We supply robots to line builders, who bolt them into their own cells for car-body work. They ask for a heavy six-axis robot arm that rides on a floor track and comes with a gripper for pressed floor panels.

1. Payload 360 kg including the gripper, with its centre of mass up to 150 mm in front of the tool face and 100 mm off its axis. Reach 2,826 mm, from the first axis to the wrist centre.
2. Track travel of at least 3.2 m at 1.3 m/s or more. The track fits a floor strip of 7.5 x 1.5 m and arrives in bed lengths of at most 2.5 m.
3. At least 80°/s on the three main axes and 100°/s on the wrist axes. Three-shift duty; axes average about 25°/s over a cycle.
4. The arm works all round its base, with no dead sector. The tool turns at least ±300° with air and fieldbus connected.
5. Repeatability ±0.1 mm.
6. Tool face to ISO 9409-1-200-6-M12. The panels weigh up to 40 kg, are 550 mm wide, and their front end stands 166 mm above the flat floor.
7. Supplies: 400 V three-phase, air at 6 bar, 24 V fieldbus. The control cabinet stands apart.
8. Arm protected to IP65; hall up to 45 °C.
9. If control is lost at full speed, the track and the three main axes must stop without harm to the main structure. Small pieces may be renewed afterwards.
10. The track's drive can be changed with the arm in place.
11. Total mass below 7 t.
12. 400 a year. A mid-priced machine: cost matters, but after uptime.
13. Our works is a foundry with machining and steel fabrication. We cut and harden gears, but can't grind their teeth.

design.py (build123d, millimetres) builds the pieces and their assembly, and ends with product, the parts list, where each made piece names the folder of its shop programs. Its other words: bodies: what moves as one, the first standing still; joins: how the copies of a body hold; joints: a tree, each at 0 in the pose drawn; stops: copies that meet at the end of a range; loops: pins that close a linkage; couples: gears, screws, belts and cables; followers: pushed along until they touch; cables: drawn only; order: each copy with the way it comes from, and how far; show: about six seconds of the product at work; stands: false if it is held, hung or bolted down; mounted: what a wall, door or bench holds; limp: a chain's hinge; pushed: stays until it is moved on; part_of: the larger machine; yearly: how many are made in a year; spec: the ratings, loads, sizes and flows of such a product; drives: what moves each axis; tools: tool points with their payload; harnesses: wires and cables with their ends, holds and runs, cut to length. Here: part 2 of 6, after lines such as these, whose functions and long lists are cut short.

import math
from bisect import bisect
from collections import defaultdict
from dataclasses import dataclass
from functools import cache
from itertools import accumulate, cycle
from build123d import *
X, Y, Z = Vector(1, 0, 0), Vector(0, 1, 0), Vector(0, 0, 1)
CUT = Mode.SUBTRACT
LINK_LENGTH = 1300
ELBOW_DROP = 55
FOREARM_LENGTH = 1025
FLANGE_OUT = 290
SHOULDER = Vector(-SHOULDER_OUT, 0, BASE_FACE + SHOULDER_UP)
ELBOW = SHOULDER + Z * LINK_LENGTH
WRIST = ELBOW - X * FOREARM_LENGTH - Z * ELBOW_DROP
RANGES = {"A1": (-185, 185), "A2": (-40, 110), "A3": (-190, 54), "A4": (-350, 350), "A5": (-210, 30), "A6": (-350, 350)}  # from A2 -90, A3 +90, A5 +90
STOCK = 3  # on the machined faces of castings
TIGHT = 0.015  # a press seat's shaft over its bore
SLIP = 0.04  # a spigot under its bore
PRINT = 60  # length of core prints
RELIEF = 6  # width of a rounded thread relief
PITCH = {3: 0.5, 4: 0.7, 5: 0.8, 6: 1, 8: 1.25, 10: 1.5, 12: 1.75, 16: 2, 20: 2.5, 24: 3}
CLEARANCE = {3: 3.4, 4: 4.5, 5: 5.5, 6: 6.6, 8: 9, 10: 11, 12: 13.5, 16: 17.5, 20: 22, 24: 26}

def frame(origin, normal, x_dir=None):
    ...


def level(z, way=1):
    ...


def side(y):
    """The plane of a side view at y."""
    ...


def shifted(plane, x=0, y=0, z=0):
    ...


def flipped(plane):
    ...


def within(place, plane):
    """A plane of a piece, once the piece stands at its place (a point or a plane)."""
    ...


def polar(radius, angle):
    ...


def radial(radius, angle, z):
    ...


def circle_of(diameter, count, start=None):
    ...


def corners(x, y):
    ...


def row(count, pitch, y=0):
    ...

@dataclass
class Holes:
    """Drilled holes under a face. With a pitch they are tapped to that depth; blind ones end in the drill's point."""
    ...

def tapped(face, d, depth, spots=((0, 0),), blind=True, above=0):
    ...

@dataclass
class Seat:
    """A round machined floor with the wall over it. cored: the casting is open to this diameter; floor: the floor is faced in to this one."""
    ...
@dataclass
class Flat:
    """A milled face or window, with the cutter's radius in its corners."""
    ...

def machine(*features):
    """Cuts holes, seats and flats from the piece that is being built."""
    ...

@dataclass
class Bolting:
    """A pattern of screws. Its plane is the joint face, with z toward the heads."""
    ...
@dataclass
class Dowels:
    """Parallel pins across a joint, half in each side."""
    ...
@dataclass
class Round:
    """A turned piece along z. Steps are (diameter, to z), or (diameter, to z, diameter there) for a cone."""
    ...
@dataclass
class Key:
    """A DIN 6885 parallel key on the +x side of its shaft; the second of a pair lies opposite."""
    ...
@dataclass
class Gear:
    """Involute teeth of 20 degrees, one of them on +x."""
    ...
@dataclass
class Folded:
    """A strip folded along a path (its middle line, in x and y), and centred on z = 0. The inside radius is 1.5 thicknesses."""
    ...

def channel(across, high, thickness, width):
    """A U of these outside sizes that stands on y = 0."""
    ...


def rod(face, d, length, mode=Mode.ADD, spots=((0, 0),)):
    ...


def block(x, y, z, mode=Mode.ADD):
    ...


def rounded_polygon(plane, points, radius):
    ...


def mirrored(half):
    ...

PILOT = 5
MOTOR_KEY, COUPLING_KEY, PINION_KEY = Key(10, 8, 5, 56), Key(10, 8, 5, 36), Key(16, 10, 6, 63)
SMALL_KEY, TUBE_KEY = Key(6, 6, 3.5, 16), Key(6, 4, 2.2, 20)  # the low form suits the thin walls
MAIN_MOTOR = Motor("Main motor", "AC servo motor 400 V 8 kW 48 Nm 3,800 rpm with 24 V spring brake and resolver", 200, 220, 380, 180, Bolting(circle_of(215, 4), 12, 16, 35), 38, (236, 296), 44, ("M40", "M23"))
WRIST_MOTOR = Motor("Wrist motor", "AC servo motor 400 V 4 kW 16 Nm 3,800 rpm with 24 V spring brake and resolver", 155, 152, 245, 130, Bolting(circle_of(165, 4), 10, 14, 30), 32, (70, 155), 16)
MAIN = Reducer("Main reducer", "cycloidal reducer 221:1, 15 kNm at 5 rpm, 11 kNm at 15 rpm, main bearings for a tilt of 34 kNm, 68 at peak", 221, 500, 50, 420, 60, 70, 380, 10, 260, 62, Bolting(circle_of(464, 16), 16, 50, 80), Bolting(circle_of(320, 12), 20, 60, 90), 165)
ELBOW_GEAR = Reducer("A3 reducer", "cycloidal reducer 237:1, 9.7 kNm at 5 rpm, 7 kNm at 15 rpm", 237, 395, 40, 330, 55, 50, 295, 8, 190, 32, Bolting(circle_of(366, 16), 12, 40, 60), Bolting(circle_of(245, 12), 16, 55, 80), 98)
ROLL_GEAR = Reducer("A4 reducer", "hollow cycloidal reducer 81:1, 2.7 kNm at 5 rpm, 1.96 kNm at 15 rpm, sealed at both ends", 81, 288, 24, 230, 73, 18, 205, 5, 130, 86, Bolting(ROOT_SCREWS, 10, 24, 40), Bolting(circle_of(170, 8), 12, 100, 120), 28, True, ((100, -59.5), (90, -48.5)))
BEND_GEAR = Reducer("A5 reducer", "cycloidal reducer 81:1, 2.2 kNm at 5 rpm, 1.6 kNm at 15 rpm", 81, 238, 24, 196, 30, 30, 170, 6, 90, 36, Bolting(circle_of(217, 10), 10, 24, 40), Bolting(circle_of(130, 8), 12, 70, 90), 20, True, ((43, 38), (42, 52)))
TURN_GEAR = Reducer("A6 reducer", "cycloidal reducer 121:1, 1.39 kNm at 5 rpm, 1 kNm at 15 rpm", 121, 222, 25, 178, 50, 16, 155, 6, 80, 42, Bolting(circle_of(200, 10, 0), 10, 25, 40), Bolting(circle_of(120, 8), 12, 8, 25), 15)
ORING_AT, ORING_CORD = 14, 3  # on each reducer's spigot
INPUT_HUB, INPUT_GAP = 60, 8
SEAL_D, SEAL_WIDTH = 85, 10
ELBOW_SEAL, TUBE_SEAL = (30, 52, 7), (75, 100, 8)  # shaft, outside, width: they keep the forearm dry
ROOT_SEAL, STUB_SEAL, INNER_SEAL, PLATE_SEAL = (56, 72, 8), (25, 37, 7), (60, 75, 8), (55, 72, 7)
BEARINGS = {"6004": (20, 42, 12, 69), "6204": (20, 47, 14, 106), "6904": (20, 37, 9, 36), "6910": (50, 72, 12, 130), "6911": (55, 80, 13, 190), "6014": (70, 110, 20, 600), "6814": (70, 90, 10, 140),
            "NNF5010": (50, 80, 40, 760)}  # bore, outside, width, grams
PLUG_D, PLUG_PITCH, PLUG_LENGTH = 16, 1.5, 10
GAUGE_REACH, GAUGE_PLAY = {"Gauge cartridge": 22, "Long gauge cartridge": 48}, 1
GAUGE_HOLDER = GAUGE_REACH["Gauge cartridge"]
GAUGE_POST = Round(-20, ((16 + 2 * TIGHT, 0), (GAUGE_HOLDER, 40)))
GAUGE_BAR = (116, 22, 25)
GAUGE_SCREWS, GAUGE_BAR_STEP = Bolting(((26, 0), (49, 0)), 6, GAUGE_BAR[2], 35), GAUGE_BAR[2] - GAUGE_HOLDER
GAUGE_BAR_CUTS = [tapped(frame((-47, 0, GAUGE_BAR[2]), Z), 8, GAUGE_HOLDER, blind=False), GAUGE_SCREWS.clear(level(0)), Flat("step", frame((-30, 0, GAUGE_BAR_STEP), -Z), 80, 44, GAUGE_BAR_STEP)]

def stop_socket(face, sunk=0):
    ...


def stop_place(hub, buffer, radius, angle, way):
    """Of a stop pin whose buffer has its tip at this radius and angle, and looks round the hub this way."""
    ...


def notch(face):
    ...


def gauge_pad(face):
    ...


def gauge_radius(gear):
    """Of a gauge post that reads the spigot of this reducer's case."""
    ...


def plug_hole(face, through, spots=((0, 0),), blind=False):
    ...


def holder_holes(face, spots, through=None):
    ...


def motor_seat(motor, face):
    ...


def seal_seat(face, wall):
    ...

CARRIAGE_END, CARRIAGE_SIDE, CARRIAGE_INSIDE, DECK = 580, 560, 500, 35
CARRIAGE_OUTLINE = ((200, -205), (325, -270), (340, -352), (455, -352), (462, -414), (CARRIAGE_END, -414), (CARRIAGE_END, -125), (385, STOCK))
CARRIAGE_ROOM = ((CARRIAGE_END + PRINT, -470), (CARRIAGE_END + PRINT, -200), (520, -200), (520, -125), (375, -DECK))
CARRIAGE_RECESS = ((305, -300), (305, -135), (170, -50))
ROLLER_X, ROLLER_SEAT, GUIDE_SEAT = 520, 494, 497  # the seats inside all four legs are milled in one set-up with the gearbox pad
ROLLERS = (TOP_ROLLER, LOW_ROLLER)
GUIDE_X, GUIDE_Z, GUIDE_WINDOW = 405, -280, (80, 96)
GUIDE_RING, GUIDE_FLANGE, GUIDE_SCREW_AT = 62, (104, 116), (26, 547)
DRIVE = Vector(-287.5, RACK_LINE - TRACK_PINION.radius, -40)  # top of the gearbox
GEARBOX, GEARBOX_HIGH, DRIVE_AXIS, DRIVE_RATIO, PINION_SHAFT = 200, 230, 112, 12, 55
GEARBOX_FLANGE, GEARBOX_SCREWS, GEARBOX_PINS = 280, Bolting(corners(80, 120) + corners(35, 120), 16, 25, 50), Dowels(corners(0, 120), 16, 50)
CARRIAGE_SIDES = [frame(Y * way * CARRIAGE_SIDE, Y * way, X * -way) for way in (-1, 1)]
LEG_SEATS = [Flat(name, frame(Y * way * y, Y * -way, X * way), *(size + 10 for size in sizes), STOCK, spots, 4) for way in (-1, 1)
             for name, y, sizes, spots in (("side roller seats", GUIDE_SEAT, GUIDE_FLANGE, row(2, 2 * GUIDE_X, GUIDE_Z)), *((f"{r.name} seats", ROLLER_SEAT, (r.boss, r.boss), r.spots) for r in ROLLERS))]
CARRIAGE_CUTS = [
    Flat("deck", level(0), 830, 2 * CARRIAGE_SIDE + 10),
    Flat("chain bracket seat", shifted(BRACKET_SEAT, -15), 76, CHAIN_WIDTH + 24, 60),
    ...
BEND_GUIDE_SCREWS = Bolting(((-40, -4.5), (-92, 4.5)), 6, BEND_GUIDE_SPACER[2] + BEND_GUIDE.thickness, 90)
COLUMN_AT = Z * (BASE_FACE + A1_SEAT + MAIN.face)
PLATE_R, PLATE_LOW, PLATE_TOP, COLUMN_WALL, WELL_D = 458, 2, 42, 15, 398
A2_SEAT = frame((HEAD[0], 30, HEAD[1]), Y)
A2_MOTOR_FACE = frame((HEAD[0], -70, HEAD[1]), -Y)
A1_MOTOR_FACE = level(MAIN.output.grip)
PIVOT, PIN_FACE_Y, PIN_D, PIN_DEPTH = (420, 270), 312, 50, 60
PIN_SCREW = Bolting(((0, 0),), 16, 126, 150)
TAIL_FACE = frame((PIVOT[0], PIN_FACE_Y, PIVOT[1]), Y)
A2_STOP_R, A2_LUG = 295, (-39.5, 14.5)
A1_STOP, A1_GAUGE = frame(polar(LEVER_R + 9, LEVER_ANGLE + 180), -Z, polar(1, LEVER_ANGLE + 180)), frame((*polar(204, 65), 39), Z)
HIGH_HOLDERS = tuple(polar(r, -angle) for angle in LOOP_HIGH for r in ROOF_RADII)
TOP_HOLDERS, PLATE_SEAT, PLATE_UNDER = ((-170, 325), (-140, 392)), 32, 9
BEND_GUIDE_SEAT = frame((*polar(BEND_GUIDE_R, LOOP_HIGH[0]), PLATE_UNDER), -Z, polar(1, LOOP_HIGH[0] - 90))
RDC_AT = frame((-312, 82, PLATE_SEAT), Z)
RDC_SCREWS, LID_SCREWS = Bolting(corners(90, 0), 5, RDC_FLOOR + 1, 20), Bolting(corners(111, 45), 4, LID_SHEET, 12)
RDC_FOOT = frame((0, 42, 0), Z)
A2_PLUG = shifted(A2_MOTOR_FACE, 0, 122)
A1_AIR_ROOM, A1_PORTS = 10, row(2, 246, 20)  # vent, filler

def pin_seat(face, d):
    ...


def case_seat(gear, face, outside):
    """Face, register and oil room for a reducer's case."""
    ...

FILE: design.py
COLUMN_CUTS = [
    Seat("output face", level(0, -1), MAIN.output_d + 16), Seat("output register", level(PILOT + 1, -1), MAIN.pilot, PILOT + 1, fit=True),
    *seal_seat(level(PILOT + 1, -1), MAIN.output.grip - 2 * PILOT), Seat("holder seats", level(PLATE_UNDER, -1), 48, PLATE_UNDER, spots=HIGH_HOLDERS),
    Seat("motor face", A1_MOTOR_FACE, WELL_D - 42), *motor_seat(MAIN_MOTOR, A1_MOTOR_FACE), MAIN.output.clear(level(0)),
    *case_seat(MAIN, A2_SEAT, MAIN.flange_d + 20), *seal_seat(A2_SEAT.offset(-MAIN.rear - 5), 32), *pin_seat(TAIL_FACE, 130),
    Seat("motor face", A2_MOTOR_FACE, 280), *motor_seat(MAIN_MOTOR, A2_MOTOR_FACE), plug_hole(A2_PLUG, 36),
    Seat("air room", level(PILOT + 1 + A1_AIR_ROOM, -1), MAIN.pilot - 2, A1_AIR_ROOM, SEAL_D + 25, spigot=True),
    plug_hole(A1_MOTOR_FACE, PLUG_LENGTH + 3, A1_PORTS, blind=True), Holes(A1_MOTOR_FACE, 8, MAIN.output.grip - PILOT - 1 - A1_AIR_ROOM, A1_PORTS),
    Seat("spacer seats", BEND_GUIDE_SEAT, 28, PLATE_UNDER, spots=BEND_GUIDE_SCREWS.spots), BEND_GUIDE_SCREWS.threads(BEND_GUIDE_SEAT),
    *stop_socket(A1_STOP, 8), tapped(A1_GAUGE, 8, 14), Holes(A1_GAUGE, 5, 34),
    RDC_SCREWS.threads(within(RDC_AT, RDC_FOOT)), holder_holes(level(PLATE_UNDER, -1), HIGH_HOLDERS), holder_holes(level(PLATE_SEAT), TOP_HOLDERS)]

# ---------------------------------------------------------------- Link arm, from A2 on the reducer's output face
LINK_AT = SHOULDER + Y * (A2_SEAT.origin.Y + MAIN.face)
A3_SEAT = frame(Y * 150, Y)  # on the forearm
LINK_PARTING, LINK_WALL = 118, 14
LINK_ROWS = [(z, -half, half, y0, y1, n, LINK_PARTING) for z, half, y0, y1, n in (
    (-272, 272, 6, 148, 6), (60, 268, 6, 150, 6), (215, 240, 12, 188, 5), (350, 208, 28, 236, 4), (520, 184, 45, 260, 4),
    (690, 171, 55, 262, 4), (860, 168, 66, 260, 4), (1040, 173, 84, 254, 4), (1200, 188, 95, 240, 5), (1495, 195, 96, 230, 5))]
LINK_PLANE = frame((0, 0, 0), Y, Z)
UPPER_HUB = frame((0, A3_SEAT.origin.Y + ELBOW_GEAR.face - LINK_AT.Y, LINK_LENGTH), Y)
CRANK = 215  # the balancer's pin lies on dead centre when the arm is upright
PULL_LINE = (COLUMN_AT + Vector(PIVOT[0], 0, PIVOT[1]) - SHOULDER).normalized()
LOWER_HUB = frame((0, 0, 0), Y, PULL_LINE)
CRANK_FACE = frame(PULL_LINE * CRANK + Y * (PIN_FACE_Y - LINK_AT.Y), Y)
CORE_HOLE, CORE_HOLE_AT, BACK_HOLE, BACK_HOLES = 50, 900, 100, ((0, 420), (0, 1010))
CORE_PLUGS = {"Core hole plug": (CORE_HOLE + 2, 18, [frame((0, 68, CORE_HOLE_AT), -Y)]),
              "Large core hole plug": (BACK_HOLE + 7, 22, [frame((x, y, z), Y.rotate(Axis.X, lean)).offset(9) for (x, z), y, lean in zip(BACK_HOLES, (241, 248), (-9, 2))])}
LINK_LUG = ((-230, -120), (-230, 150), (-296, 145), (-352, -120))
A3_STOP_R, A3_LUG, A3_STOP_PROUD, OVERTRAVEL = 234, (158, 176), 36, 1
STOP_PLACES = [(buffer, stop_place(hub, buffer, radius, angle, way)) for buffer, hub, radius, tips in (
    ("Stop buffer", side(0), A2_STOP_R, (A2_LUG[1] - RANGES["A2"][0] + OVERTRAVEL, A2_LUG[0] - RANGES["A2"][1] - OVERTRAVEL)),
    ("Short stop buffer", frame(UPPER_HUB.origin - Y * A3_STOP_PROUD, -Y), A3_STOP_R, (A3_LUG[1] + RANGES["A3"][1] + OVERTRAVEL, A3_LUG[0] + RANGES["A3"][0] - OVERTRAVEL)))
    for angle, way in zip(tips, (-1, 1))]
GAUGE_SEATS = [frame(hub.origin + way * gauge_radius(gear), -Y, way) for gear, hub, way in ((MAIN, LOWER_HUB, Z), (ELBOW_GEAR, UPPER_HUB, -Z))]
LINK_PADS = frame((0, 266, 0), Y, -X)
LINK_HOLDERS = row(2, 76, 540) + row(2, 76, 700)
LINK_CUTS = [
    *(cut for gear, hub in ((MAIN, LOWER_HUB), (ELBOW_GEAR, UPPER_HUB)) for cut in (
        Seat("joint face", flipped(hub), gear.output_d + 16), Seat("register", flipped(hub).offset(-PILOT - 1), gear.pilot, PILOT + 1, fit=True),
        gear.output.sunk(hub, STOCK + 1), gear.output.clear(hub))),
    *(cut for _, face in STOP_PLACES for cut in stop_socket(face)),
    *(cut for face in GAUGE_SEATS for cut in (Seat("gauge boss", face, 46), Holes(face, 16, 1 - GAUGE_POST.start, blind=True, reamed=True))),
    *pin_seat(CRANK_FACE, 96), Flat("holder pads", LINK_PADS, 150, 60, spots=((0, 540), (0, 700))), holder_holes(LINK_PADS, LINK_HOLDERS)]

# ---------------------------------------------------------------- Balancer, along its axis from the rear pivot
# Upright it pulls 54 kN at 135 bar, on dead centre, with 0.4 l of oil and 4.6 l of nitrogen in the two accumulators.
# It gives 12.4 kNm with the link arm 60 degrees forward (152 bar) and 14.2 kNm with it level (170 bar).
# At the end of a fast stroke at 55 C it reaches 235 bar and 94 kN; the burst disc opens at 300 bar.
# The three M36 x 2 studs are tightened to 900 Nm, 150 kN, by the rod's flats, the piston's pin holes and the eyes' necks.
EYE_WIDTH, EYE_R, EYE_NECK, EYE_NECK_WIDTH, EYE_BEARING, EYE_SPACER = 50, 62, 95, 64, BEARINGS["NNF5010"], (50, 59, 8)
STUD, STUD_PITCH, STUD_LENGTH, STUD_NECK = 36, 2, 38, 33
BALANCER_Y = PIN_FACE_Y + EYE_SPACER[2] + EYE_BEARING[2] / 2
BALANCER = frame(COLUMN_AT + Vector(PIVOT[0], BALANCER_Y, PIVOT[1]), -PULL_LINE, -Y)
CRANK_PIN = SHOULDER + PULL_LINE * CRANK + Y * BALANCER_Y
BALANCER_LENGTH = (CRANK_PIN - BALANCER.origin).length
BORE, BARREL_D, PISTON_ROD_D, BARREL_FROM, BARREL_TO, HEAD_THICK = 90, 140, 55, 130, 530, 60
BARREL_RING, BARREL_SPIGOT = BORE + 5, 139  # the spigot, ground with the bore, centres the head within 0.03
BARREL = Round(BARREL_FROM, ((BARREL_D, BARREL_TO - 8), (BARREL_SPIGOT - SLIP / 2, BARREL_TO)), ((BARREL_RING + 2 * ORING_CORD, BARREL_FROM + 2.4), (BORE, BARREL_TO - 8), (BORE, BARREL_TO - 2.4, BORE + 3), (BARREL_RING + 2 * ORING_CORD, BARREL_TO)))


def studs(*shoulders):
    """The threads and reliefs of studs that stand on these shoulders: z, way."""
    return {"threads": tuple((STUD, z + way * STUD_LENGTH, z + way * RELIEF, STUD_PITCH) for z, way in shoulders), "reliefs": tuple((STUD_NECK, z + way * RELIEF / 2) for z, way in shoulders)}


def stud_hole(face):
    return Holes(face, STUD, STUD_LENGTH + 2 * STUD_PITCH, pitch=STUD_PITCH, blind=True)


BARREL_CAP = Round(EYE_NECK - STUD_LENGTH, ((STUD, EYE_NECK), (PISTON_ROD_D, BARREL_FROM - 25), (BARREL_D, BARREL_FROM), (BORE - SLIP, BARREL_FROM + 4)), **studs((EYE_NECK, -1)))
ROD_LENGTH, SQUEEZE, STRETCH = 431, 1.5, 2  # the seals are drawn at their free sizes, and go in over the cones of barrel and rod
ROD_GROUND, ROD_END_D, ROD_END, ROD_FLATS = PISTON_ROD_D - 0.06, 50, 24, 46
PISTON_ROD = Round(-STUD_LENGTH, ((STUD, 0), (ROD_GROUND, ROD_LENGTH - ROD_END - 8), (ROD_GROUND, ROD_LENGTH - ROD_END, ROD_END_D), (ROD_END_D, ROD_LENGTH), (STUD, ROD_LENGTH + STUD_LENGTH)), **studs((0, -1), (ROD_LENGTH, 1)))
ROD_CUTS = [Flat("spanner flat", frame((way * ROD_FLATS / 2, 0, ROD_LENGTH - ROD_END / 2 + 1), X * way), ROD_END, 60, 2.5) for way in (1, -1)]
PISTON = Round(-60, ((BORE - 0.1, 0),), grooves=((BORE - 8.4, -26, -19),))
PISTON_HOLES = [stud_hole(level(0)), Holes(level(PISTON.start, -1), 10, 12, circle_of(64, 4), blind=True)]  # the thread is blind, so no oil passes it
CAP_SCREWS, HEAD_SCREWS = Bolting(circle_of(123, 6), 10, 25, 45), Bolting(circle_of(123, 6, 0), 10, HEAD_THICK, 80)
BARREL_HOLES = [CAP_SCREWS.threads(level(BARREL_FROM, -1)), HEAD_SCREWS.threads(level(BARREL_TO))]
VENT, ROD_BUSH = frame((38, 0, BARREL_FROM - CAP_SCREWS.grip), -Z), (PISTON_ROD_D, 60, 40)
WIPER = (PISTON_ROD_D, 65, 5, 8)  # rod, case, its width, width over the lip
BARREL_CAP_HOLES = [CAP_SCREWS.clear(level(BARREL_FROM, -1)), tapped(VENT, 5, 7), Holes(VENT, 3, BARREL_CAP.end - VENT.origin.Z)]
BOTTLES, BOTTLE_D, BOTTLE_LENGTH, HEAD_TOP, HEAD_HALF, HEAD_FACING = row(2, 120, 122), 114, 385, 157, 87, 5
BOTTLE_PORT, BOTTLE_PITCH, BOTTLE_STUD = 27, 2, 16  # all ports are to ISO 9974-1, on milled faces
HEAD_PORTS = {"Pressure plug": frame((0, HEAD_TOP - 2, 40), Y), "Burst disc": frame((32, HEAD_TOP - 2, 40), Y), "Filling coupling": frame((2 - HEAD_HALF, BOTTLES[0][1], 40), -X)}
HEAD_INSIDE = frame((0, 0, 0), -Z, -X)
HEAD_CUTS = [Seat("barrel register", HEAD_INSIDE, BARREL_SPIGOT, HEAD_FACING, fit=True), Seat("accumulator faces", HEAD_INSIDE, 58, HEAD_FACING, spots=BOTTLES),
             Seat("rod seal seat", HEAD_INSIDE.offset(-10), PISTON_ROD_D + 10, 10, fit=True), Seat("rod bush seat", HEAD_INSIDE.offset(-10 - ROD_BUSH[2]), *ROD_BUSH[1:], fit=True),
             Seat("rod hole", HEAD_INSIDE.offset(-HEAD_THICK), PISTON_ROD_D + 1, HEAD_THICK - 10 - ROD_BUSH[2]), HEAD_SCREWS.clear(level(0)),
             Seat("wiper seat", level(HEAD_THICK - WIPER[2]), *WIPER[1:3], fit=True),
             Holes(HEAD_INSIDE, BOTTLE_PORT, BOTTLE_STUD + 3, BOTTLES, BOTTLE_PITCH, blind=True), Holes(HEAD_INSIDE, 8, 44, (*BOTTLES, (0, 40)), blind=True),
             *(cut for face, way in zip(HEAD_PORTS.values(), (118, 34, 148)) for cut in (Seat("port face", face, 28, 3), plug_hole(face, 13, blind=True), Holes(face, 12, way, blind=True)))]
EYE_NIPPLE = radial(EYE_R, 130, 0)
EYE_CUTS = [Seat("bearing seat", level(-EYE_BEARING[2] / 2), EYE_BEARING[1] - 2 * TIGHT, (EYE_WIDTH + EYE_BEARING[2]) / 2, fit=True), Seat("shoulder", level(-EYE_WIDTH / 2), EYE_BEARING[1] - 6, (EYE_WIDTH - EYE_BEARING[2]) / 2),
            Flat("neck face", frame(X * EYE_NECK, X, Y), EYE_NECK_WIDTH + 30, EYE_WIDTH + 16), stud_hole(frame(X * EYE_NECK, X))]
EYE_GREASE_WAY = [tapped(EYE_NIPPLE, 6, 8), Holes(EYE_NIPPLE, 3, EYE_R - EYE_BEARING[1] / 2 + 1)]
BALANCER_PIN = Round(0.5, ((PIN_D - SLIP / 2, PIN_DEPTH + EYE_SPACER[2] + EYE_BEARING[2]), (EYE_SPACER[1], PIN_SCREW.grip)))  # its head clamps the inner ring on the spacer
BALANCER_PIN_HOLES = [PIN_SCREW.clear(level(0))]

# ---------------------------------------------------------------- Wrist, from its centre
ROOT_D, ROOT_FACE, LAY = 246, 345, 220
FORK, SWING_HALF, SWING_D, SWING_ROOM = 119, 113, 225, 120
NEAR_FACE, FAR_FACE = frame(Y * -205, -Y), frame(Y * 160, Y)
NEAR_CHEEK = ((0, 139, 125), (-70, 137.5, 122), (-140, 136, 112), (-208, 134, 88))  # y, radius at A5, radius at the lay shafts
FAR_CHEEK = ((0, 139, 125), (60, 132, 121), (115, 119, 109), (163, 100, 88))
CHEEK_GEAR, GEAR_GAP = Gear(2.5, 44, 20), 4
SMALL_MITRE, LARGE_MITRE = (20, 12, 20, 44, 25, 44), (30, 14, 50, 72, 56, 70)  # teeth of module 3, face, bore, hub, collar, mounting distance; 64.3 and 94.3 over the tips, they pass their cartridges' bores
MITRE_KEY_AT = {SMALL_MITRE: 34.5, LARGE_MITRE: 57}
CARTRIDGE_SINK = 14
SMALL_CARTRIDGE = Round(44, ((70 - SLIP / 4, 146), (104, 154)), ((42, 56), (36, 142), (42, 154)))
LONG_CARTRIDGE = Round(70, ((99, 146), (100 - SLIP / 2, 191), (136, 199)), ((72, 82), (66, 187), (72, 199)))
ROOT_CARTRIDGE = Round(70, ((100 - SLIP / 2, 107), (128, 113), (84, 130)), ((72, 82), (66, 108), (72, 130)))
SMALL_CARTRIDGE_SCREWS, LONG_CARTRIDGE_SCREWS = Bolting(circle_of(88, 4), 6, 8, 20), Bolting(circle_of(119, 4), 6, 8, 20)
SMALL_CARTRIDGE_HOLES, LONG_CARTRIDGE_HOLES = [SMALL_CARTRIDGE_SCREWS.clear(level(146))], [LONG_CARTRIDGE_SCREWS.clear(level(191))]
ROOT_CARTRIDGE_SCREWS, ROOT_REGISTER = Bolting(circle_of(115, 6), 5, 6, 20), ROOT_FACE - LAY - ROOT_CARTRIDGE.outer[0][1]  # the heads stay 2 short of the A4 reducer's pilot
ROOT_CARTRIDGE_HOLES = [ROOT_CARTRIDGE_SCREWS.clear(level(ROOT_CARTRIDGE.outer[0][1]))]
MITRE_SHAFT = Round(25, ((20 + TIGHT, 154), (25, 164), (20 + 2 * TIGHT, 184)))
LAY_SHAFT = Round(44, ((50 + TIGHT, 199), (56, 209), (20 + 2 * TIGHT, 229)))
PINION_SLEEVE = Round(44, ((50 + TIGHT, 120), (ROOT_SEAL[0] - SLIP, 146), (48 + TIGHT, 186)), ((37 - TIGHT, 53), (32, 168), (37 - TIGHT, 186)))
STUB_SHAFT = Round(25, ((20 + TIGHT, 177), (STUB_SEAL[0] - SLIP, 204), (32 + TIGHT, 250)))
MITRE_SHAFT_SEATS = [SMALL_KEY.seat(20, MITRE_KEY_AT[SMALL_MITRE]), SMALL_KEY.seat(20, MITRE_SHAFT.end - 10)]
LAY_SHAFT_SEATS = [TUBE_KEY.seat(50, MITRE_KEY_AT[LARGE_MITRE]), SMALL_KEY.seat(20, LAY_SHAFT.end - 10)]
PINION_SLEEVE_SEATS = [TUBE_KEY.seat(50, MITRE_KEY_AT[LARGE_MITRE]), SMALL_KEY.seat(48, 158)]
STUB_SHAFT_SEATS = [SMALL_KEY.seat(20, MITRE_KEY_AT[SMALL_MITRE]), COUPLING_KEY.seat(32, STUB_SHAFT.end - 22)]
CHEEK_GEAR_BLANK = Round(0, ((CHEEK_GEAR.outside, CHEEK_GEAR.width),), ((20, CHEEK_GEAR.width),))
IDLER_BLANK = Round(0, ((CHEEK_GEAR.outside, CHEEK_GEAR.width),), ((41, 3), (47 - TIGHT, CHEEK_GEAR.width)))  # N6: tighter would take the bearing's play
IDLER_PIN = Round(-25, ((20 + 3 * TIGHT, 0), (27, GEAR_GAP + 3), (20 + TIGHT, GEAR_GAP + 18)))
COVER_ROOM, COVER_TOP, COVER_RIM = 28, 44, 19
# The A5 idler's post has a broad foot in a register of the near cover. Two screws at 10 kN keep it shut up to 165 Nm; the teeth tilt it with 50
IDLER_FOOT, IDLER_SEAT, IDLER_SCREWS = 66, frame((LAY / 2, 0, COVER_ROOM), -Z), Bolting(corners(0, 24), 8, 8, 16)
IDLER_POST = Round(COVER_ROOM + IDLER_SCREWS.grip - COVER_TOP, ((IDLER_FOOT - SLIP / 2, GEAR_GAP - 1), *IDLER_PIN.outer[1:]))
IDLER_JOINT = flipped(IDLER_SEAT.offset(IDLER_POST.start))
IDLER_POST_HOLES = [IDLER_SCREWS.threads(level(IDLER_POST.start, -1), IDLER_POST.outer[0][1] - IDLER_POST.start)]
COVER_PINS = Dowels(((7 - NEAR_CHEEK[-1][1], 0), (LAY + 56, 56)), 6, 16)
A5_INPUT = Round(-84, ((20 + TIGHT, -72), (25, -70), (40, -10), (25, GEAR_GAP), (20 + 2 * TIGHT, GEAR_GAP + CHEEK_GEAR.width), (20 + TIGHT, COVER_TOP - 2)))  # one bearing in the reducer, one in the cap
CAP_D, CAP_SPIGOT = 208, 90
WRIST_CAP = Round(-14, ((CAP_SPIGOT - SLIP, 0), (CAP_D, 11), (CAP_D, 16, 190), (190, 22, 70)), ((42, -2), (36, 1), (0, 22)))
WRIST_CAP_SCREWS = Bolting(circle_of(166, 6), 6, 9, 20)
WRIST_CAP_CUTS = [WRIST_CAP_SCREWS.sunk(level(0), 10), WRIST_CAP_SCREWS.clear(level(0))]
COVER_PLUG = frame((155, 0, COVER_TOP), Z)
BEND_STOPS = [frame(Vector(along[0], 0, way * along[1]) * 185 - Vector(out[0], 0, way * out[1]) * SWING_ROOM, (out[0], 0, way * out[1]), Y) for way in (1, -1) for along, out in [(polar(1, 60), polar(1, 150))]]
BEND_NOTCH = frame((0, -SWING_D / 2, -148), -Y)
BEND_GAUGE = BEND_NOTCH.offset(GAUGE_PLAY + GAUGE_HOLDER)
ROOT = frame(X * ROOT_FACE, X)
BEND_SEAT = frame(Y * -(SWING_HALF + BEND_GEAR.face - BEND_GEAR.flange), -Y)
SWING_FOOT = level(-215, -1)
TOOL_PILOT = 125  # pilot, rim, bolt circle, threads and pin hole to ISO 9409-1-200-6-M12
TOOL_FLANGE = Round(0, ((250, 28),), ((TURN_GEAR.pilot, PILOT + 1), (0, 20), (TOOL_PILOT, 28)))
TOOL_SCREWS = Bolting(circle_of(200, 6), 12, 20, 40)
TOOL_PIN = ((100, 0),)
TOOL_FLANGE_CUTS = [TURN_GEAR.output.sunk(level(0), TOOL_FLANGE.end - TURN_GEAR.output.grip), TURN_GEAR.output.clear(level(0)), TOOL_SCREWS.threads(level(28), 28), Holes(level(28), 12, 14, TOOL_PIN, blind=True, reamed=True),
                    notch(radial(TOOL_FLANGE.outer[0][0] / 2, 90, TOOL_FLANGE.end / 2))]


def cover_screws(cheek):
    _, head, tail = cheek[-1]
    spots = [polar(head - 7, angle) for angle in (80, 150, 210, 280)] + [(LAY + x, y) for x, y in (polar(tail - 8, angle) for angle in (-85, 0, 85))]
    return Bolting(tuple(spots), 6, 14, 25)


def cover_cuts(cheek):
    screws = cover_screws(cheek)
    cuts = [Flat("joint face", frame((85, 0, 0), -Z), 470, 2 * cheek[-1][1] + 12), Flat("outer face", frame((85, 0, COVER_TOP), Z), 420, 2 * cheek[-1][1] - 30),
            screws.sunk(level(0), COVER_TOP - screws.grip, 18), screws.clear(level(0)), plug_hole(COVER_PLUG, COVER_TOP - COVER_ROOM)]
    if cheek is NEAR_CHEEK:
        cuts += [Seat("cap register", level(COVER_ROOM - 1), CAP_SPIGOT, COVER_TOP - COVER_ROOM + 1, fit=True), WRIST_CAP_SCREWS.threads(level(COVER_TOP), COVER_TOP - COVER_ROOM),
                 Seat("idler boss", IDLER_SEAT, IDLER_FOOT + 16), Seat("idler register", flipped(IDLER_JOINT), IDLER_FOOT, -IDLER_POST.start, fit=True), IDLER_SCREWS.clear(IDLER_JOINT), COVER_PINS.mating(level(0))]
    return cuts


WRIST_CUTS = [
    Flat("near cover face", shifted(NEAR_FACE, 85), 470, 284), Flat("far cover face", shifted(FAR_FACE, 105), 430, 220),
    Seat("reducer room", BEND_SEAT, BEND_GEAR.flange_d + 1, BEND_SEAT.origin.Y - NEAR_FACE.origin.Y, BEND_GEAR.flange_d - 12, BEND_GEAR.spigot - 12),
    Seat("reducer seat", BEND_SEAT.offset(-BEND_GEAR.front - 1), BEND_GEAR.spigot, BEND_GEAR.front + 1, BEND_GEAR.spigot - 12, fit=True), BEND_GEAR.case.threads(BEND_SEAT),
    Seat("cartridge recess", shifted(NEAR_FACE, LAY, 0, -CARTRIDGE_SINK), 138, CARTRIDGE_SINK, 88), Seat("cartridge bore", shifted(NEAR_FACE, LAY, 0, -62), 100, 48, 88, fit=True),
    LONG_CARTRIDGE_SCREWS.threads(shifted(NEAR_FACE, LAY, 0, -CARTRIDGE_SINK)),
    Seat("cartridge recesses", FAR_FACE.offset(-CARTRIDGE_SINK), 106, CARTRIDGE_SINK, 56, spots=((0, 0), (LAY, 0))), Seat("cartridge bores", FAR_FACE.offset(-44), 70, 30, 56, spots=((0, 0), (LAY, 0)), fit=True),
    *(SMALL_CARTRIDGE_SCREWS.threads(shifted(FAR_FACE, x, 0, -CARTRIDGE_SINK)) for x in (0, LAY)),
    Seat("root face", ROOT, ROOT_D + 10, cored=88), Seat("output register", ROOT.offset(-ROOT_REGISTER), ROLL_GEAR.pilot, ROOT_REGISTER, 88, fit=True),
    Seat("cartridge bore", ROOT.offset(-58), 100, 58 - ROOT_REGISTER, 88, fit=True), ROLL_GEAR.output.threads(ROOT), ROOT_CARTRIDGE_SCREWS.threads(ROOT.offset(-ROOT_REGISTER)),
    cover_screws(NEAR_CHEEK).threads(NEAR_FACE), cover_screws(FAR_CHEEK).threads(FAR_FACE), COVER_PINS.holes(NEAR_FACE)]
ROLL_NOTCH = frame((ROOT_FACE - 10, ROOT_D / 2, 0), Y)
WRIST_HOLES = [Holes(shifted(FAR_FACE, LAY / 2), 20, 2 - IDLER_PIN.start, blind=True, reamed=True), *(tapped(face, 8, 13) for face in BEND_STOPS), tapped(BEND_GAUGE, 8, -FORK - BEND_GAUGE.origin.Y, blind=False), notch(ROLL_NOTCH)]
SWING_NEAR, SWING_FAR = frame(Y * -SWING_HALF, -Y), frame(Y * SWING_HALF, Y)
BRACE_PAD, BRACE_WIDTH, BRACE_SCREWS = frame((0, TOOL_FLANGE.outer[0][0] / 2 + 1, -175), Y, Z), 50, Bolting(corners(0, 13), 8, 8, 20)  # for the hose bracket
TURN_GAUGE_PAD = frame((0, GAUGE_BAR_STEP - TOOL_FLANGE.outer[0][0] / 2 - GAUGE_PLAY, TOOL_FLANGE.end / 2 - FLANGE_OUT - GAUGE_BAR_CUTS[0].face.origin.X), -Y, Z)
SWING_CUTS = [
    Seat("output face", SWING_NEAR, 204), Seat("output register", SWING_NEAR.offset(-PILOT - 1), BEND_GEAR.pilot, PILOT + 1, fit=True), BEND_GEAR.output.threads(SWING_NEAR),
    Seat("bearing face", SWING_FAR, 204, cored=90), Seat("bearing and seal seat", SWING_FAR.offset(-28), 110, 28, 90, fit=True),
    Seat("reducer face", SWING_FOOT, SWING_D + 10, cored=TURN_GEAR.spigot - 12), Seat("reducer seat", SWING_FOOT.offset(-55), TURN_GEAR.spigot, 55, TURN_GEAR.spigot - 12, 56, fit=True),
    Seat("cartridge recess", level(-146, -1), 106, CARTRIDGE_SINK, 56), Seat("cartridge bore", level(-114, -1), 70, 32, 56, fit=True),
    TURN_GEAR.case.threads(SWING_FOOT), SMALL_CARTRIDGE_SCREWS.threads(level(-146, -1)),
    Seat("hose bracket pad", BRACE_PAD, BRACE_WIDTH + 8), BRACE_SCREWS.threads(BRACE_PAD), *gauge_pad(TURN_GAUGE_PAD), notch(BEND_NOTCH)]

# ---------------------------------------------------------------- Forearm, from A3
NOSE = frame((ROOT_FACE + ROLL_GEAR.face - FOREARM_LENGTH, 0, -ELBOW_DROP), -X)
TAIL = frame((312, 0, -ELBOW_DROP), X)
FOREARM_WALL, MOTOR_PLATE, PLATE_RELIEF, BULKHEAD = 12, 25, 6, (226, 256)
FOREARM_ROWS = [(x, z0, z1, -half, half, n, 0) for x, z0, z1, half, n in (
    (NOSE.origin.X - STOCK, -202, 92, 146, 2), (-480, -205, 90, 145, 2.1), (-320, -211, 90, 145, 2.4), (-190, -218, 104, 146, 3), (-80, -222, 160, 146, 3.6),
    (30, -232, 190, 146, 4.4), (140, -280, 193, 147, 5.2), (230, -298, 193, 149, 6), (TAIL.origin.X + STOCK, -303, 193, 150, 6))]
A3_MOTOR_FACE, A3_SEAL = frame(Y * -150, -Y), A3_SEAT.offset(-ELBOW_GEAR.rear - 5 - ELBOW_SEAL[2])
MOTOR_PINION, TUBE_WHEEL = Gear(3, 33, 22), Gear(3, 77, 22)
MOTOR_PITCH = MOTOR_PINION.radius + TUBE_WHEEL.radius
WHEEL_X = (258, 286)  # A4, A5
MOTOR_PINION_BLANK = Round(0, ((MOTOR_PINION.outside, 22), (56, 50)), ((WRIST_MOTOR.shaft, 50),))
WHEEL_HUBS = (19, 22)  # the A4 wheel is recessed for its circlip, which leaves the tube a land beyond the groove
TUBE_BEARINGS = (-584, 224)  # of the A4 tube: the front one floats in the reducer, the retainer holds the rear one
RETAINER, RETAINER_SCREWS = (102, 146, 3), Bolting(circle_of(128, 4), 6, 3, 16)
RETAINER_FACE = frame((TUBE_BEARINGS[1] + BEARINGS["6014"][2], 0, -ELBOW_DROP), X)
RETAINER_HOLES = [Holes(level(RETAINER[2]), RETAINER[0], RETAINER[2]), RETAINER_SCREWS.clear(level(0))]
# Both wheels go on at 150 C, 0.045 tight, and are pulled by their six holes. Friction holds 230 Nm (A5: 260) against peaks of 76 and 62; the two keys alone would bear these at 40 MPa.
WHEEL_KEYS = (X, -X)
A4_WHEEL_BLANK = Round(RETAINER_FACE.origin.X - WHEEL_X[0], ((80, 0), (TUBE_WHEEL.outside, 22)), ((70 - 2 * TIGHT, WHEEL_HUBS[0]), (90, 22)))
A5_WHEEL_BLANK = Round(0, ((TUBE_WHEEL.outside, 22),), ((55 - 2 * TIGHT, 22),))
CIRCLIPS = {70: (67, 2.5), 55: (52, 2)}  # DIN 471: groove, thickness
CIRCLIP_GROOVES = [(d, x + hub, x + hub + thick + 0.15) for x, hub, (d, thick) in zip(WHEEL_X, WHEEL_HUBS, CIRCLIPS.values())]
APEX_X = LAY - FOREARM_LENGTH
A4_INPUT = Round(TUBE_BEARINGS[0] - 50, ((84, TUBE_BEARINGS[0] - 2), (76, TUBE_BEARINGS[0])), ((INNER_SEAL[1] - 4 * TIGHT, TUBE_BEARINGS[0] - 50 + INNER_SEAL[2]), (70, TUBE_BEARINGS[0])))
# Every seal on tubes, pinion sleeve and stub shaft runs on a land that is induction hardened to 55 HRC and plunge ground with the bearing seats.
A4_TUBE_D, A5_TUBE_D, SEAL_LAND = 76, 60.3, 16
A4_TUBE = Round(A4_INPUT.start + 10, ((70 + 2 * TIGHT, A4_SHOULDER := TUBE_BEARINGS[0] + BEARINGS["6814"][2]), (TUBE_SEAL[0] - SLIP, A4_SHOULDER + SEAL_LAND), (A4_TUBE_D, TUBE_BEARINGS[1] - SEAL_LAND),
                                      (TUBE_SEAL[0] - SLIP, TUBE_BEARINGS[1]), (70 + TIGHT, WHEEL_X[1] - 1)), ((62, WHEEL_X[1] - 1),), CIRCLIP_GROOVES[:1])
A5_TUBE = Round(APEX_X + PINION_SLEEVE.outer[1][1], ((INNER_SEAL[0] - SLIP, A4_INPUT.start + SEAL_LAND), (A5_TUBE_D, WHEEL_X[1]), (55 + TIGHT, TAIL.origin.X + BEARINGS["6911"][2]), (PLATE_SEAL[0] - SLIP, TAIL.origin.X + 20)),
                ((48, APEX_X + PINION_SLEEVE.end + 2), (47, TAIL.origin.X + 20)), CIRCLIP_GROOVES[1:])
# Each sleeve is tight on the A6 shaft and slides, greased, over the key of the stub shaft or the motor; the shaft floats 0.5 each way between them.
A6_SHAFT = Round(APEX_X + STUB_SHAFT.end + 0.5, ((32 + TIGHT, -509), (35, 211), (32 + TIGHT, TAIL.origin.X + MOTOR_PLATE - WRIST_MOTOR.shaft_length - 0.5)))
COUPLING = Round(0, ((45, 90),), ((32, 43), (32, 45, 32 + TIGHT + SLIP), (32 + TIGHT + SLIP, 90)))
PINION_SET_SCREW, COUPLING_SET_SCREW = tapped(radial(28, 90, 36), 6, 13, blind=False), tapped(radial(22.5, 90, 22), 6, 7.5, blind=False)
WHEEL_SEATS = [[TUBE_KEY.seat(d, x + along, out) for out in WHEEL_KEYS] for d, x, along in zip(CIRCLIPS, WHEEL_X, (6, 11))]
A4_TUBE_SEATS = [TUBE_KEY.seat(70, A4_TUBE.start + 24), *WHEEL_SEATS[0]]
A5_TUBE_SEATS = [*WHEEL_SEATS[1], Key(SMALL_KEY.width, 8, 7, 40).seat(60, A5_TUBE.start + 1)]  # the open slot lets the wrist be drawn off its shafts
A6_SHAFT_SEATS = [COUPLING_KEY.seat(32, A6_SHAFT.start + 22), COUPLING_KEY.seat(32, A6_SHAFT.end - 22)]
PLATE_SCREWS = Bolting(corners(0, 137) + corners(110, 136) + corners(207, 117), 10, 20, 40)
PLATE_PINS = Dowels(((55, 137), (-55, -137)), 10, 24)
PLATE_MOTORS = [frame((x, 0, MOTOR_PLATE), Z) for x in (MOTOR_PITCH, -MOTOR_PITCH, 0)]  # A4, A5, A6
PLATE_PLUGS = ((160, 103), (-160, 103))
MOTOR_PLATE_CUTS = [
    Flat("joint face", level(0, -1), 520, 320), Seat("bearing seat", level(13, -1), 80, 13, 60, fit=True),
    Flat("motor face", level(MOTOR_PLATE), 510, 176), PLATE_SCREWS.sunk(level(0), 4), Seat("plug seats", level(20), 26, spots=PLATE_PLUGS),
    Seat("motor pilots", level(0), WRIST_MOTOR.pilot, MOTOR_PLATE, 118, spots=row(2, 2 * MOTOR_PITCH), fit=True),
    Seat("middle pilot", level(MOTOR_PLATE - PILOT), WRIST_MOTOR.pilot, PILOT, 60, fit=True), Seat("seal bore", level(12), PLATE_SEAL[1], 8, 60, fit=True), PLATE_PINS.mating(level(0)),
    PLATE_SCREWS.clear(level(0)), *(WRIST_MOTOR.screws.threads(face, MOTOR_PLATE) for face in PLATE_MOTORS), plug_hole(level(20), 20, PLATE_PLUGS)]
GUIDE_RISE, GUIDE_POSTS = 5, ((0, 0), (372, 0))
GUIDE_PADS = Plane(origin=(-148, 0, 166), x_dir=X.rotate(Axis.Y, -GUIDE_RISE), z_dir=Z.rotate(Axis.Y, -GUIDE_RISE))
POST_SCREWS, GUIDE_PLATE_SCREWS, HOOD_SCREWS = Bolting(corners(0, 16), 8, 5, 20), Bolting(corners(0, 130), 8, 3, 16), Bolting(row(3, 240), 6, 2.2, 10)
ARM_PAD, ARM_HOLDERS = level(100), ((-270, 0), (-345, 0))
JUNCTION_PAD, JUNCTION, JUNCTION_SCREWS = frame((-330, -150, -35), -Y), (150, 70, 50), Bolting(corners(65, 0), 6, 8, 20)
ARM_PLUG, ARM_CLAMP = frame((-335, -128, -160), -Y), frame((240, -144, -ELBOW_DROP), -Y)
ROLL_GAUGE_PAD = shifted(within(WRIST - ELBOW, ROLL_NOTCH), -GAUGE_BAR_CUTS[0].face.origin.X, 0, GAUGE_PLAY + GAUGE_REACH["Long gauge cartridge"] - GAUGE_BAR[2])
FOREARM_CUTS = [
    Seat("wrist face", NOSE, 304, cored=ROLL_GEAR.spigot - 12), Seat("reducer seat", NOSE.offset(-30), ROLL_GEAR.spigot, 30, ROLL_GEAR.spigot - 12, fit=True),
    Seat("reducer room", NOSE.offset(-50), ROLL_GEAR.spigot - 2, 20, ROLL_GEAR.spigot - 12), ROLL_GEAR.case.threads(NOSE),
    Flat("motor plate face", TAIL, 520, 320), Seat("retainer recess", RETAINER_FACE, RETAINER[1] + 4, 10, 90), Seat("bearing seat", RETAINER_FACE.offset(-20), 110, 20, 90, fit=True),
    Seat("tube seal bore", RETAINER_FACE.offset(-31), TUBE_SEAL[1], 11, 90, fit=True), RETAINER_SCREWS.threads(RETAINER_FACE), PLATE_SCREWS.threads(TAIL), PLATE_PINS.holes(TAIL), *gauge_pad(ROLL_GAUGE_PAD),
    *case_seat(ELBOW_GEAR, A3_SEAT, ELBOW_GEAR.flange_d + 12), Seat("seal bore", A3_SEAL, *ELBOW_SEAL[1:], fit=True), Seat("shaft hole", A3_SEAL.offset(-15), ELBOW_SEAL[0] + 10, 15),
    Seat("motor face", A3_MOTOR_FACE, 280), *motor_seat(MAIN_MOTOR, A3_MOTOR_FACE), Seat("shaft hole", A3_MOTOR_FACE.offset(-38), INPUT_HUB + 8, 38 - PILOT),
    Flat("junction pad", JUNCTION_PAD, JUNCTION[0] + 24, JUNCTION[1] + 20), JUNCTION_SCREWS.threads(JUNCTION_PAD), Seat("plug seat", ARM_PLUG, 48), plug_hole(ARM_PLUG, 14, blind=True), Holes(ARM_PLUG, 10, 50),
    Flat("holder pad", shifted(ARM_PAD, -302), 150, 80, 14), holder_holes(ARM_PAD, ARM_HOLDERS), Seat("clamp seat", ARM_CLAMP, 50, 7), holder_holes(ARM_CLAMP, ((0, 0),)),
    Flat("hose guide pads", GUIDE_PADS, 60, 90, spots=GUIDE_POSTS), *(POST_SCREWS.threads(shifted(GUIDE_PADS, x)) for x, _ in GUIDE_POSTS)]

# Hose guide
POST_HEIGHT, GUIDE_FRONT = 112, -190
GUIDE_POST = Folded(tuple(mirrored(((150, POST_HEIGHT - 2.5), (105, POST_HEIGHT - 2.5), (44, 2.5)))[::-1]), 5, 40)
GUIDE_WIDTH, GUIDE_ASIDE = 470, -30  # clear of the link arm
GUIDE_TRAY, GUIDE_HOOD = channel(GUIDE_WIDTH, 36, 3, 780), channel(GUIDE_WIDTH + 4.4, 135, 2, 605)
TRAY_AT = shifted(GUIDE_PADS, GUIDE_FRONT + GUIDE_TRAY.width / 2, GUIDE_ASIDE, POST_HEIGHT)
HOOD_SHIFT, HOOD_TOP, HOOD_SCREW_Z = (GUIDE_HOOD.width - GUIDE_TRAY.width) / 2, 143, 24
HOOD_JOINTS = [frame((HOOD_SHIFT, way * GUIDE_WIDTH / 2, HOOD_SCREW_Z), Y * way) for way in (1, -1)]
TRAY_JOINTS = [frame((x - GUIDE_FRONT - GUIDE_TRAY.width / 2, -GUIDE_ASIDE, 0), Z) for x, _ in GUIDE_POSTS]
TRAY_HOLDERS, CLINCH_SHANK = ((-350, -150), (-365, 110)), 8.7
# A spring reel pulls on a sling in a groove of the conduit with 60 N, and takes back the 800 that the wrist draws out; the hose weighs 7 N a metre
REEL, REEL_AT, REEL_STUDS = (160, 30), shifted(level(GUIDE_TRAY.thickness), 305, 145), row(2, 100)
REEL_MOUTH, HOOK_BALL, HOOK_EYE = frame((-70, 62, REEL[1] / 2), -X, Z), 18, (24, 14)
HOOK_EYE_AT = HOOK_BALL + HOOK_EYE[1] / 2 + 3
SLING_D, SLING_AT = 3, (85, 204, 110)
GUIDE_POST_HOLES = [POST_SCREWS.clear(level(0)), Holes(level(POST_HEIGHT), CLEARANCE[8], GUIDE_POST.thickness, GUIDE_PLATE_SCREWS.spots)]
GUIDE_TRAY_HOLES = [*(GUIDE_PLATE_SCREWS.clear(joint) for joint in TRAY_JOINTS), *(Holes(joint, CLINCH_SHANK, GUIDE_TRAY.thickness, HOOD_SCREWS.spots) for joint in HOOD_JOINTS),
                    Holes(level(3), CLEARANCE[8], 3, TRAY_HOLDERS), Holes(REEL_AT, CLEARANCE[8], GUIDE_TRAY.thickness, REEL_STUDS)]
GUIDE_HOOD_HOLES = [HOOD_SCREWS.clear(frame((0, joint.origin.Y, HOOD_TOP - HOOD_SCREW_Z), joint.z_dir)) for joint in HOOD_JOINTS]

# ---------------------------------------------------------------- Gripper, from the tool flange
ADAPTER = Round(-6, ((TOOL_PILOT - 2 * SLIP, 0), (230, 20), (150, 125)), ((90, 125),))
ADAPTER_SCREWS, ADAPTER_PINS, ADAPTER_PIN_DEPTH = Bolting(circle_of(120, 6), 12, 12, 35), circle_of(120, 3, 0)[:2], 18  # two pins locate the frame one way only
ADAPTER_HOLES = [TOOL_SCREWS.clear(level(0)), Holes(level(20), 12, 20, TOOL_PIN, reamed=True), ADAPTER_SCREWS.threads(level(ADAPTER.end)),
                 Holes(level(ADAPTER.end), 12, ADAPTER_PIN_DEPTH, ADAPTER_PINS, blind=True, reamed=True)]
FRAME_PLATE, FRAME_MIDDLE = (440, 520, 12), -35

FRAME_TUBE, FRAME_LENGTH, FRAME_SPREAD = (120, 120, 8), 700, 175
FRAME_TOP = -ADAPTER.end - FRAME_PLATE[2]
CROSS_TUBE, CROSS_Y, END_CAP = (80, 80, 4), 290, (112, 112, 3)
VALVES, VALVE_PITCH, VALVES_AT, VALVE_SCREWS = (270, 90, 70), 26, frame((-20, -195, -ADAPTER.end), Z), Bolting(corners(125, 0), 6, 8, 16)
# Air and fieldbus cross A6 in a rotary feed-through round the adapter; the hose bracket keeps its stator from turning.
FEED_AT, FEED_SCREWS, FEED_PORTS = level(-ADAPTER.end), Bolting(circle_of(190, 4), 8, FRAME_PLATE[2], 25), 130
FEED_ROTOR = Round(0, ((230, 36), (180, 55), (196, 69), (180, 88)), ((150.5, 88),))
FEED_STATOR = Round(36.1, ((284, 88),), ((180.06, 54.95), (196.06, 69.05), (180.06, 88)))
FEED_PAD, FEED_PIN, FEED_FLOAT = frame((0, BRACE_PAD.origin.Y, 62), Y, Z), 12, 2  # the stator's pin floats in a slot of the bracket, which takes its drag and nothing else
BRACE_SPAN = FLANGE_OUT + BRACE_PAD.origin.Z + ADAPTER.end - FEED_PAD.origin.Z
HOSE_SEAT = frame((BRACE_SPAN - 50, 0, BRACE_SCREWS.grip), Z)
HOSE_BRACKET_HOLES = [Flat("stator pin", level(0), FEED_PIN + 4, FEED_PIN + 1, BRACE_SCREWS.grip, corner=4), BRACE_SCREWS.clear(frame(X * BRACE_SPAN, Z)), holder_holes(HOSE_SEAT, ((0, 0),), BRACE_SCREWS.grip)]
LIFTING_EYES, HOSE_CLIPS = ((-200, -220), (-200, 220)), ((-235, 0), (172, 35))
FRAME_PLATE_HOLES = [ADAPTER_SCREWS.clear(level(-ADAPTER.end, -1)), VALVE_SCREWS.threads(VALVES_AT, FRAME_PLATE[2]), FEED_SCREWS.clear(flipped(FEED_AT)), tapped(level(-ADAPTER.end), 10, FRAME_PLATE[2], LIFTING_EYES, blind=False),
                     holder_holes(FEED_AT, HOSE_CLIPS, FRAME_PLATE[2]), Holes(level(FRAME_TOP, -1), 12, FRAME_PLATE[2], ADAPTER_PINS, reamed=True)]
BOOM, BOOM_ENDS, BOOM_Y, BOOM_BORE = (60, 40), (-268, 440), 190, 10.3
BOOM_TOP = FRAME_TOP - FRAME_TUBE[1]
BOOM_SCREWS = Bolting(corners(0, 19), 8, BOOM[1], 50)
CUPS = (-64, 177, 394)
CUP_STEM = Round(-12, ((12, 0), (20, 160)), ((0, 160),), grooves=((9.4, -3.5, 0),), threads=((12, -12, -3.5, PITCH[12]),))
CUP_STEM_HOLES = [tapped(level(CUP_STEM.end), 10, 14), Holes(level(CUP_STEM.end), 8.5, 105, blind=True), Holes(level(CUP_STEM.start, -1), 5, 68)]
CUP_HIGH, CUP_GIVE = 42, 4
BOOM_HOLES = [*(BOOM_SCREWS.clear(frame((FRAME_MIDDLE + way * FRAME_SPREAD, 0, 0), -Z)) for way in (1, -1)),
              Holes(level(-BOOM[1], -1), 12, 24, tuple((x, 0) for x in CUPS), PITCH[12], blind=True),
              *(Holes(frame((x, 0, -BOOM[1] / 2), X * way), 12, 18, pitch=PITCH[12]) for x, way in zip(BOOM_ENDS, (-1, 1)))]
# The work is a pressed floor panel, 550 wide, that lies on the cups and kicks up by 166 at its front end
# Two clamps on the front tube grip the flange of that end, 32 under the booms; two on brackets beside the last cups grip its long edges, level with the cups.
CLAMP_Y, CLAMP_DROP, CLAMP_PIVOT, CLAMP_JAW, CLAMP_TOP, CLAMP_SWING, CLAMP_SCREWS = 255, 35, (50, -115), 18, 80, 100, Bolting(corners(0, 42), 8, 12, 20)
WORK_Z = -BOOM[1] - CUP_STEM.end - CUP_HIGH + CUP_GIVE  # from the top of the booms
EDGE_CLAMP = frame((100, 0, WORK_Z - CLAMP_PIVOT[1] - CLAMP_JAW), Z)
CLAMP_BRACKET = Folded(((-BOOM[0] / 2, 3), (EDGE_CLAMP.origin.X - 3, 3), (EDGE_CLAMP.origin.X - 3, EDGE_CLAMP.origin.Z - 40)), 6, 104)
CLAMP_BRACKET_SCREWS = Bolting(corners(19, 30), 8, CLAMP_BRACKET.thickness, 20)
CLAMP_BRACKET_HOLES = [CLAMP_BRACKET_SCREWS.clear(level(0)), CLAMP_SCREWS.threads(frame(EDGE_CLAMP.origin, X), CLAMP_BRACKET.thickness)]
BOOM_THREADS = CLAMP_BRACKET_SCREWS.threads(frame(X * CUPS[-1], Z, Y))
FRAME_TUBE_HOLES = [*(BOOM_SCREWS.threads(frame((0, way * BOOM_Y, -FRAME_TUBE[1] / 2), -Z), FRAME_TUBE[2]) for way in (1, -1)),
                    *(CLAMP_SCREWS.threads(frame((FRAME_TUBE[0] / 2, way * CLAMP_Y, -CLAMP_DROP), X), FRAME_TUBE[2]) for way in (1, -1)),
                    Holes(level(FRAME_TUBE[1] / 2), 13, FRAME_TUBE[2], tuple((abs(x - FRAME_MIDDLE) - FRAME_SPREAD, y) for x, y in LIFTING_EYES + HOSE_CLIPS))]  # under the plate's studs


# ================================================================ Castings: skin with stock, core with prints, then the machined piece
def carriage_outline(y, grow):
    return rounded_polygon(side(y), mirrored([(x + (-grow if z < -150 and x < CARRIAGE_END else grow), z - grow * (z < -150)) for x, z in CARRIAGE_OUTLINE]), 22 + min(grow, 0))


@cache
def carriage_skin():
    with BuildPart() as skin:
        for face in CARRIAGE_SIDES:
            way = face.z_dir.Y
            loft([carriage_outline(0, 20), carriage_outline(way * (CARRIAGE_SIDE - 10), 0), carriage_outline(way * CARRIAGE_SIDE, -8)], ruled=True)
            loft([rounded_polygon(face.offset(-depth), mirrored([(x - depth, z - depth) for x, z in CARRIAGE_RECESS]), 90 - depth) for depth in (25, 0)], mode=CUT)
    return skin.part


@cache
def carriage_prints():
    with BuildPart() as prints:
        loft([rounded_polygon(side(way * CARRIAGE_INSIDE), mirrored([(x + grow * (x > CARRIAGE_END), z - grow * (z < -400)) for x, z in CARRIAGE_ROOM]), 12) for way, grow in ((-1, 0), (0, 14), (1, 0))], ruled=True)
        for face in CARRIAGE_SIDES:
            with BuildSketch(face.offset(CARRIAGE_INSIDE - CARRIAGE_SIDE)), Locations(*row(2, 2 * GUIDE_X, GUIDE_Z)):
                RectangleRounded(*(size - 2 * STOCK for size in GUIDE_WINDOW), 9)
            extrude(amount=CARRIAGE_SIDE - CARRIAGE_INSIDE + PRINT, taper=1.2)
    return prints.part


@cache
def carriage_core():
    with BuildPart() as core:
        add(carriage_prints())
        for x in (-100, 160):  # cross ribs
            block((x - 9, x + 9), (-CARRIAGE_SIDE, CARRIAGE_SIDE), (-180, 0), CUT)
        block((DRIVE.X - GEARBOX / 2, DRIVE.X + GEARBOX / 2), (DRIVE.Y - GEARBOX_FLANGE / 2, DRIVE.Y + GEARBOX_FLANGE / 2), (DRIVE.Z - STOCK, 0), CUT)
        for inside, roller in ((flipped(face.offset(CARRIAGE_INSIDE - CARRIAGE_SIDE)), roller) for face in CARRIAGE_SIDES for roller in ROLLERS):
            spots = [(x, -z) for x, z in roller.spots]
            rod(inside, roller.ring + 10, roller.width + roller.length + 10, spots=spots)  # room to run, and to be drawn out
            rod(inside, roller.boss, CARRIAGE_INSIDE - ROLLER_SEAT + STOCK, CUT, spots)
        for face in CARRIAGE_SIDES:  # a raised land round each window
            with BuildSketch(face.offset(CARRIAGE_INSIDE - CARRIAGE_SIDE)), Locations(*row(2, 2 * GUIDE_X, GUIDE_Z)):
                RectangleRounded(*GUIDE_FLANGE, 11)
                RectangleRounded(*(size - 2 * STOCK for size in GUIDE_WINDOW), 9, mode=CUT)
            extrude(amount=GUIDE_SEAT - STOCK - CARRIAGE_INSIDE, mode=CUT)
        with BuildPart():  # the motor's bay
            block((-CARRIAGE_END - PRINT, DRIVE.X - GEARBOX / 2), (DRIVE.Y - 158, DRIVE.Y + 134), (-210, 10))
            add(carriage_skin(), mode=Mode.INTERSECT)
    return core.part


def make_carriage():
    with BuildPart() as carriage:
        add(carriage_skin())
        add(carriage_core(), mode=CUT)
        machine(*CARRIAGE_CUTS, *LEG_SEATS)
    return carriage.part
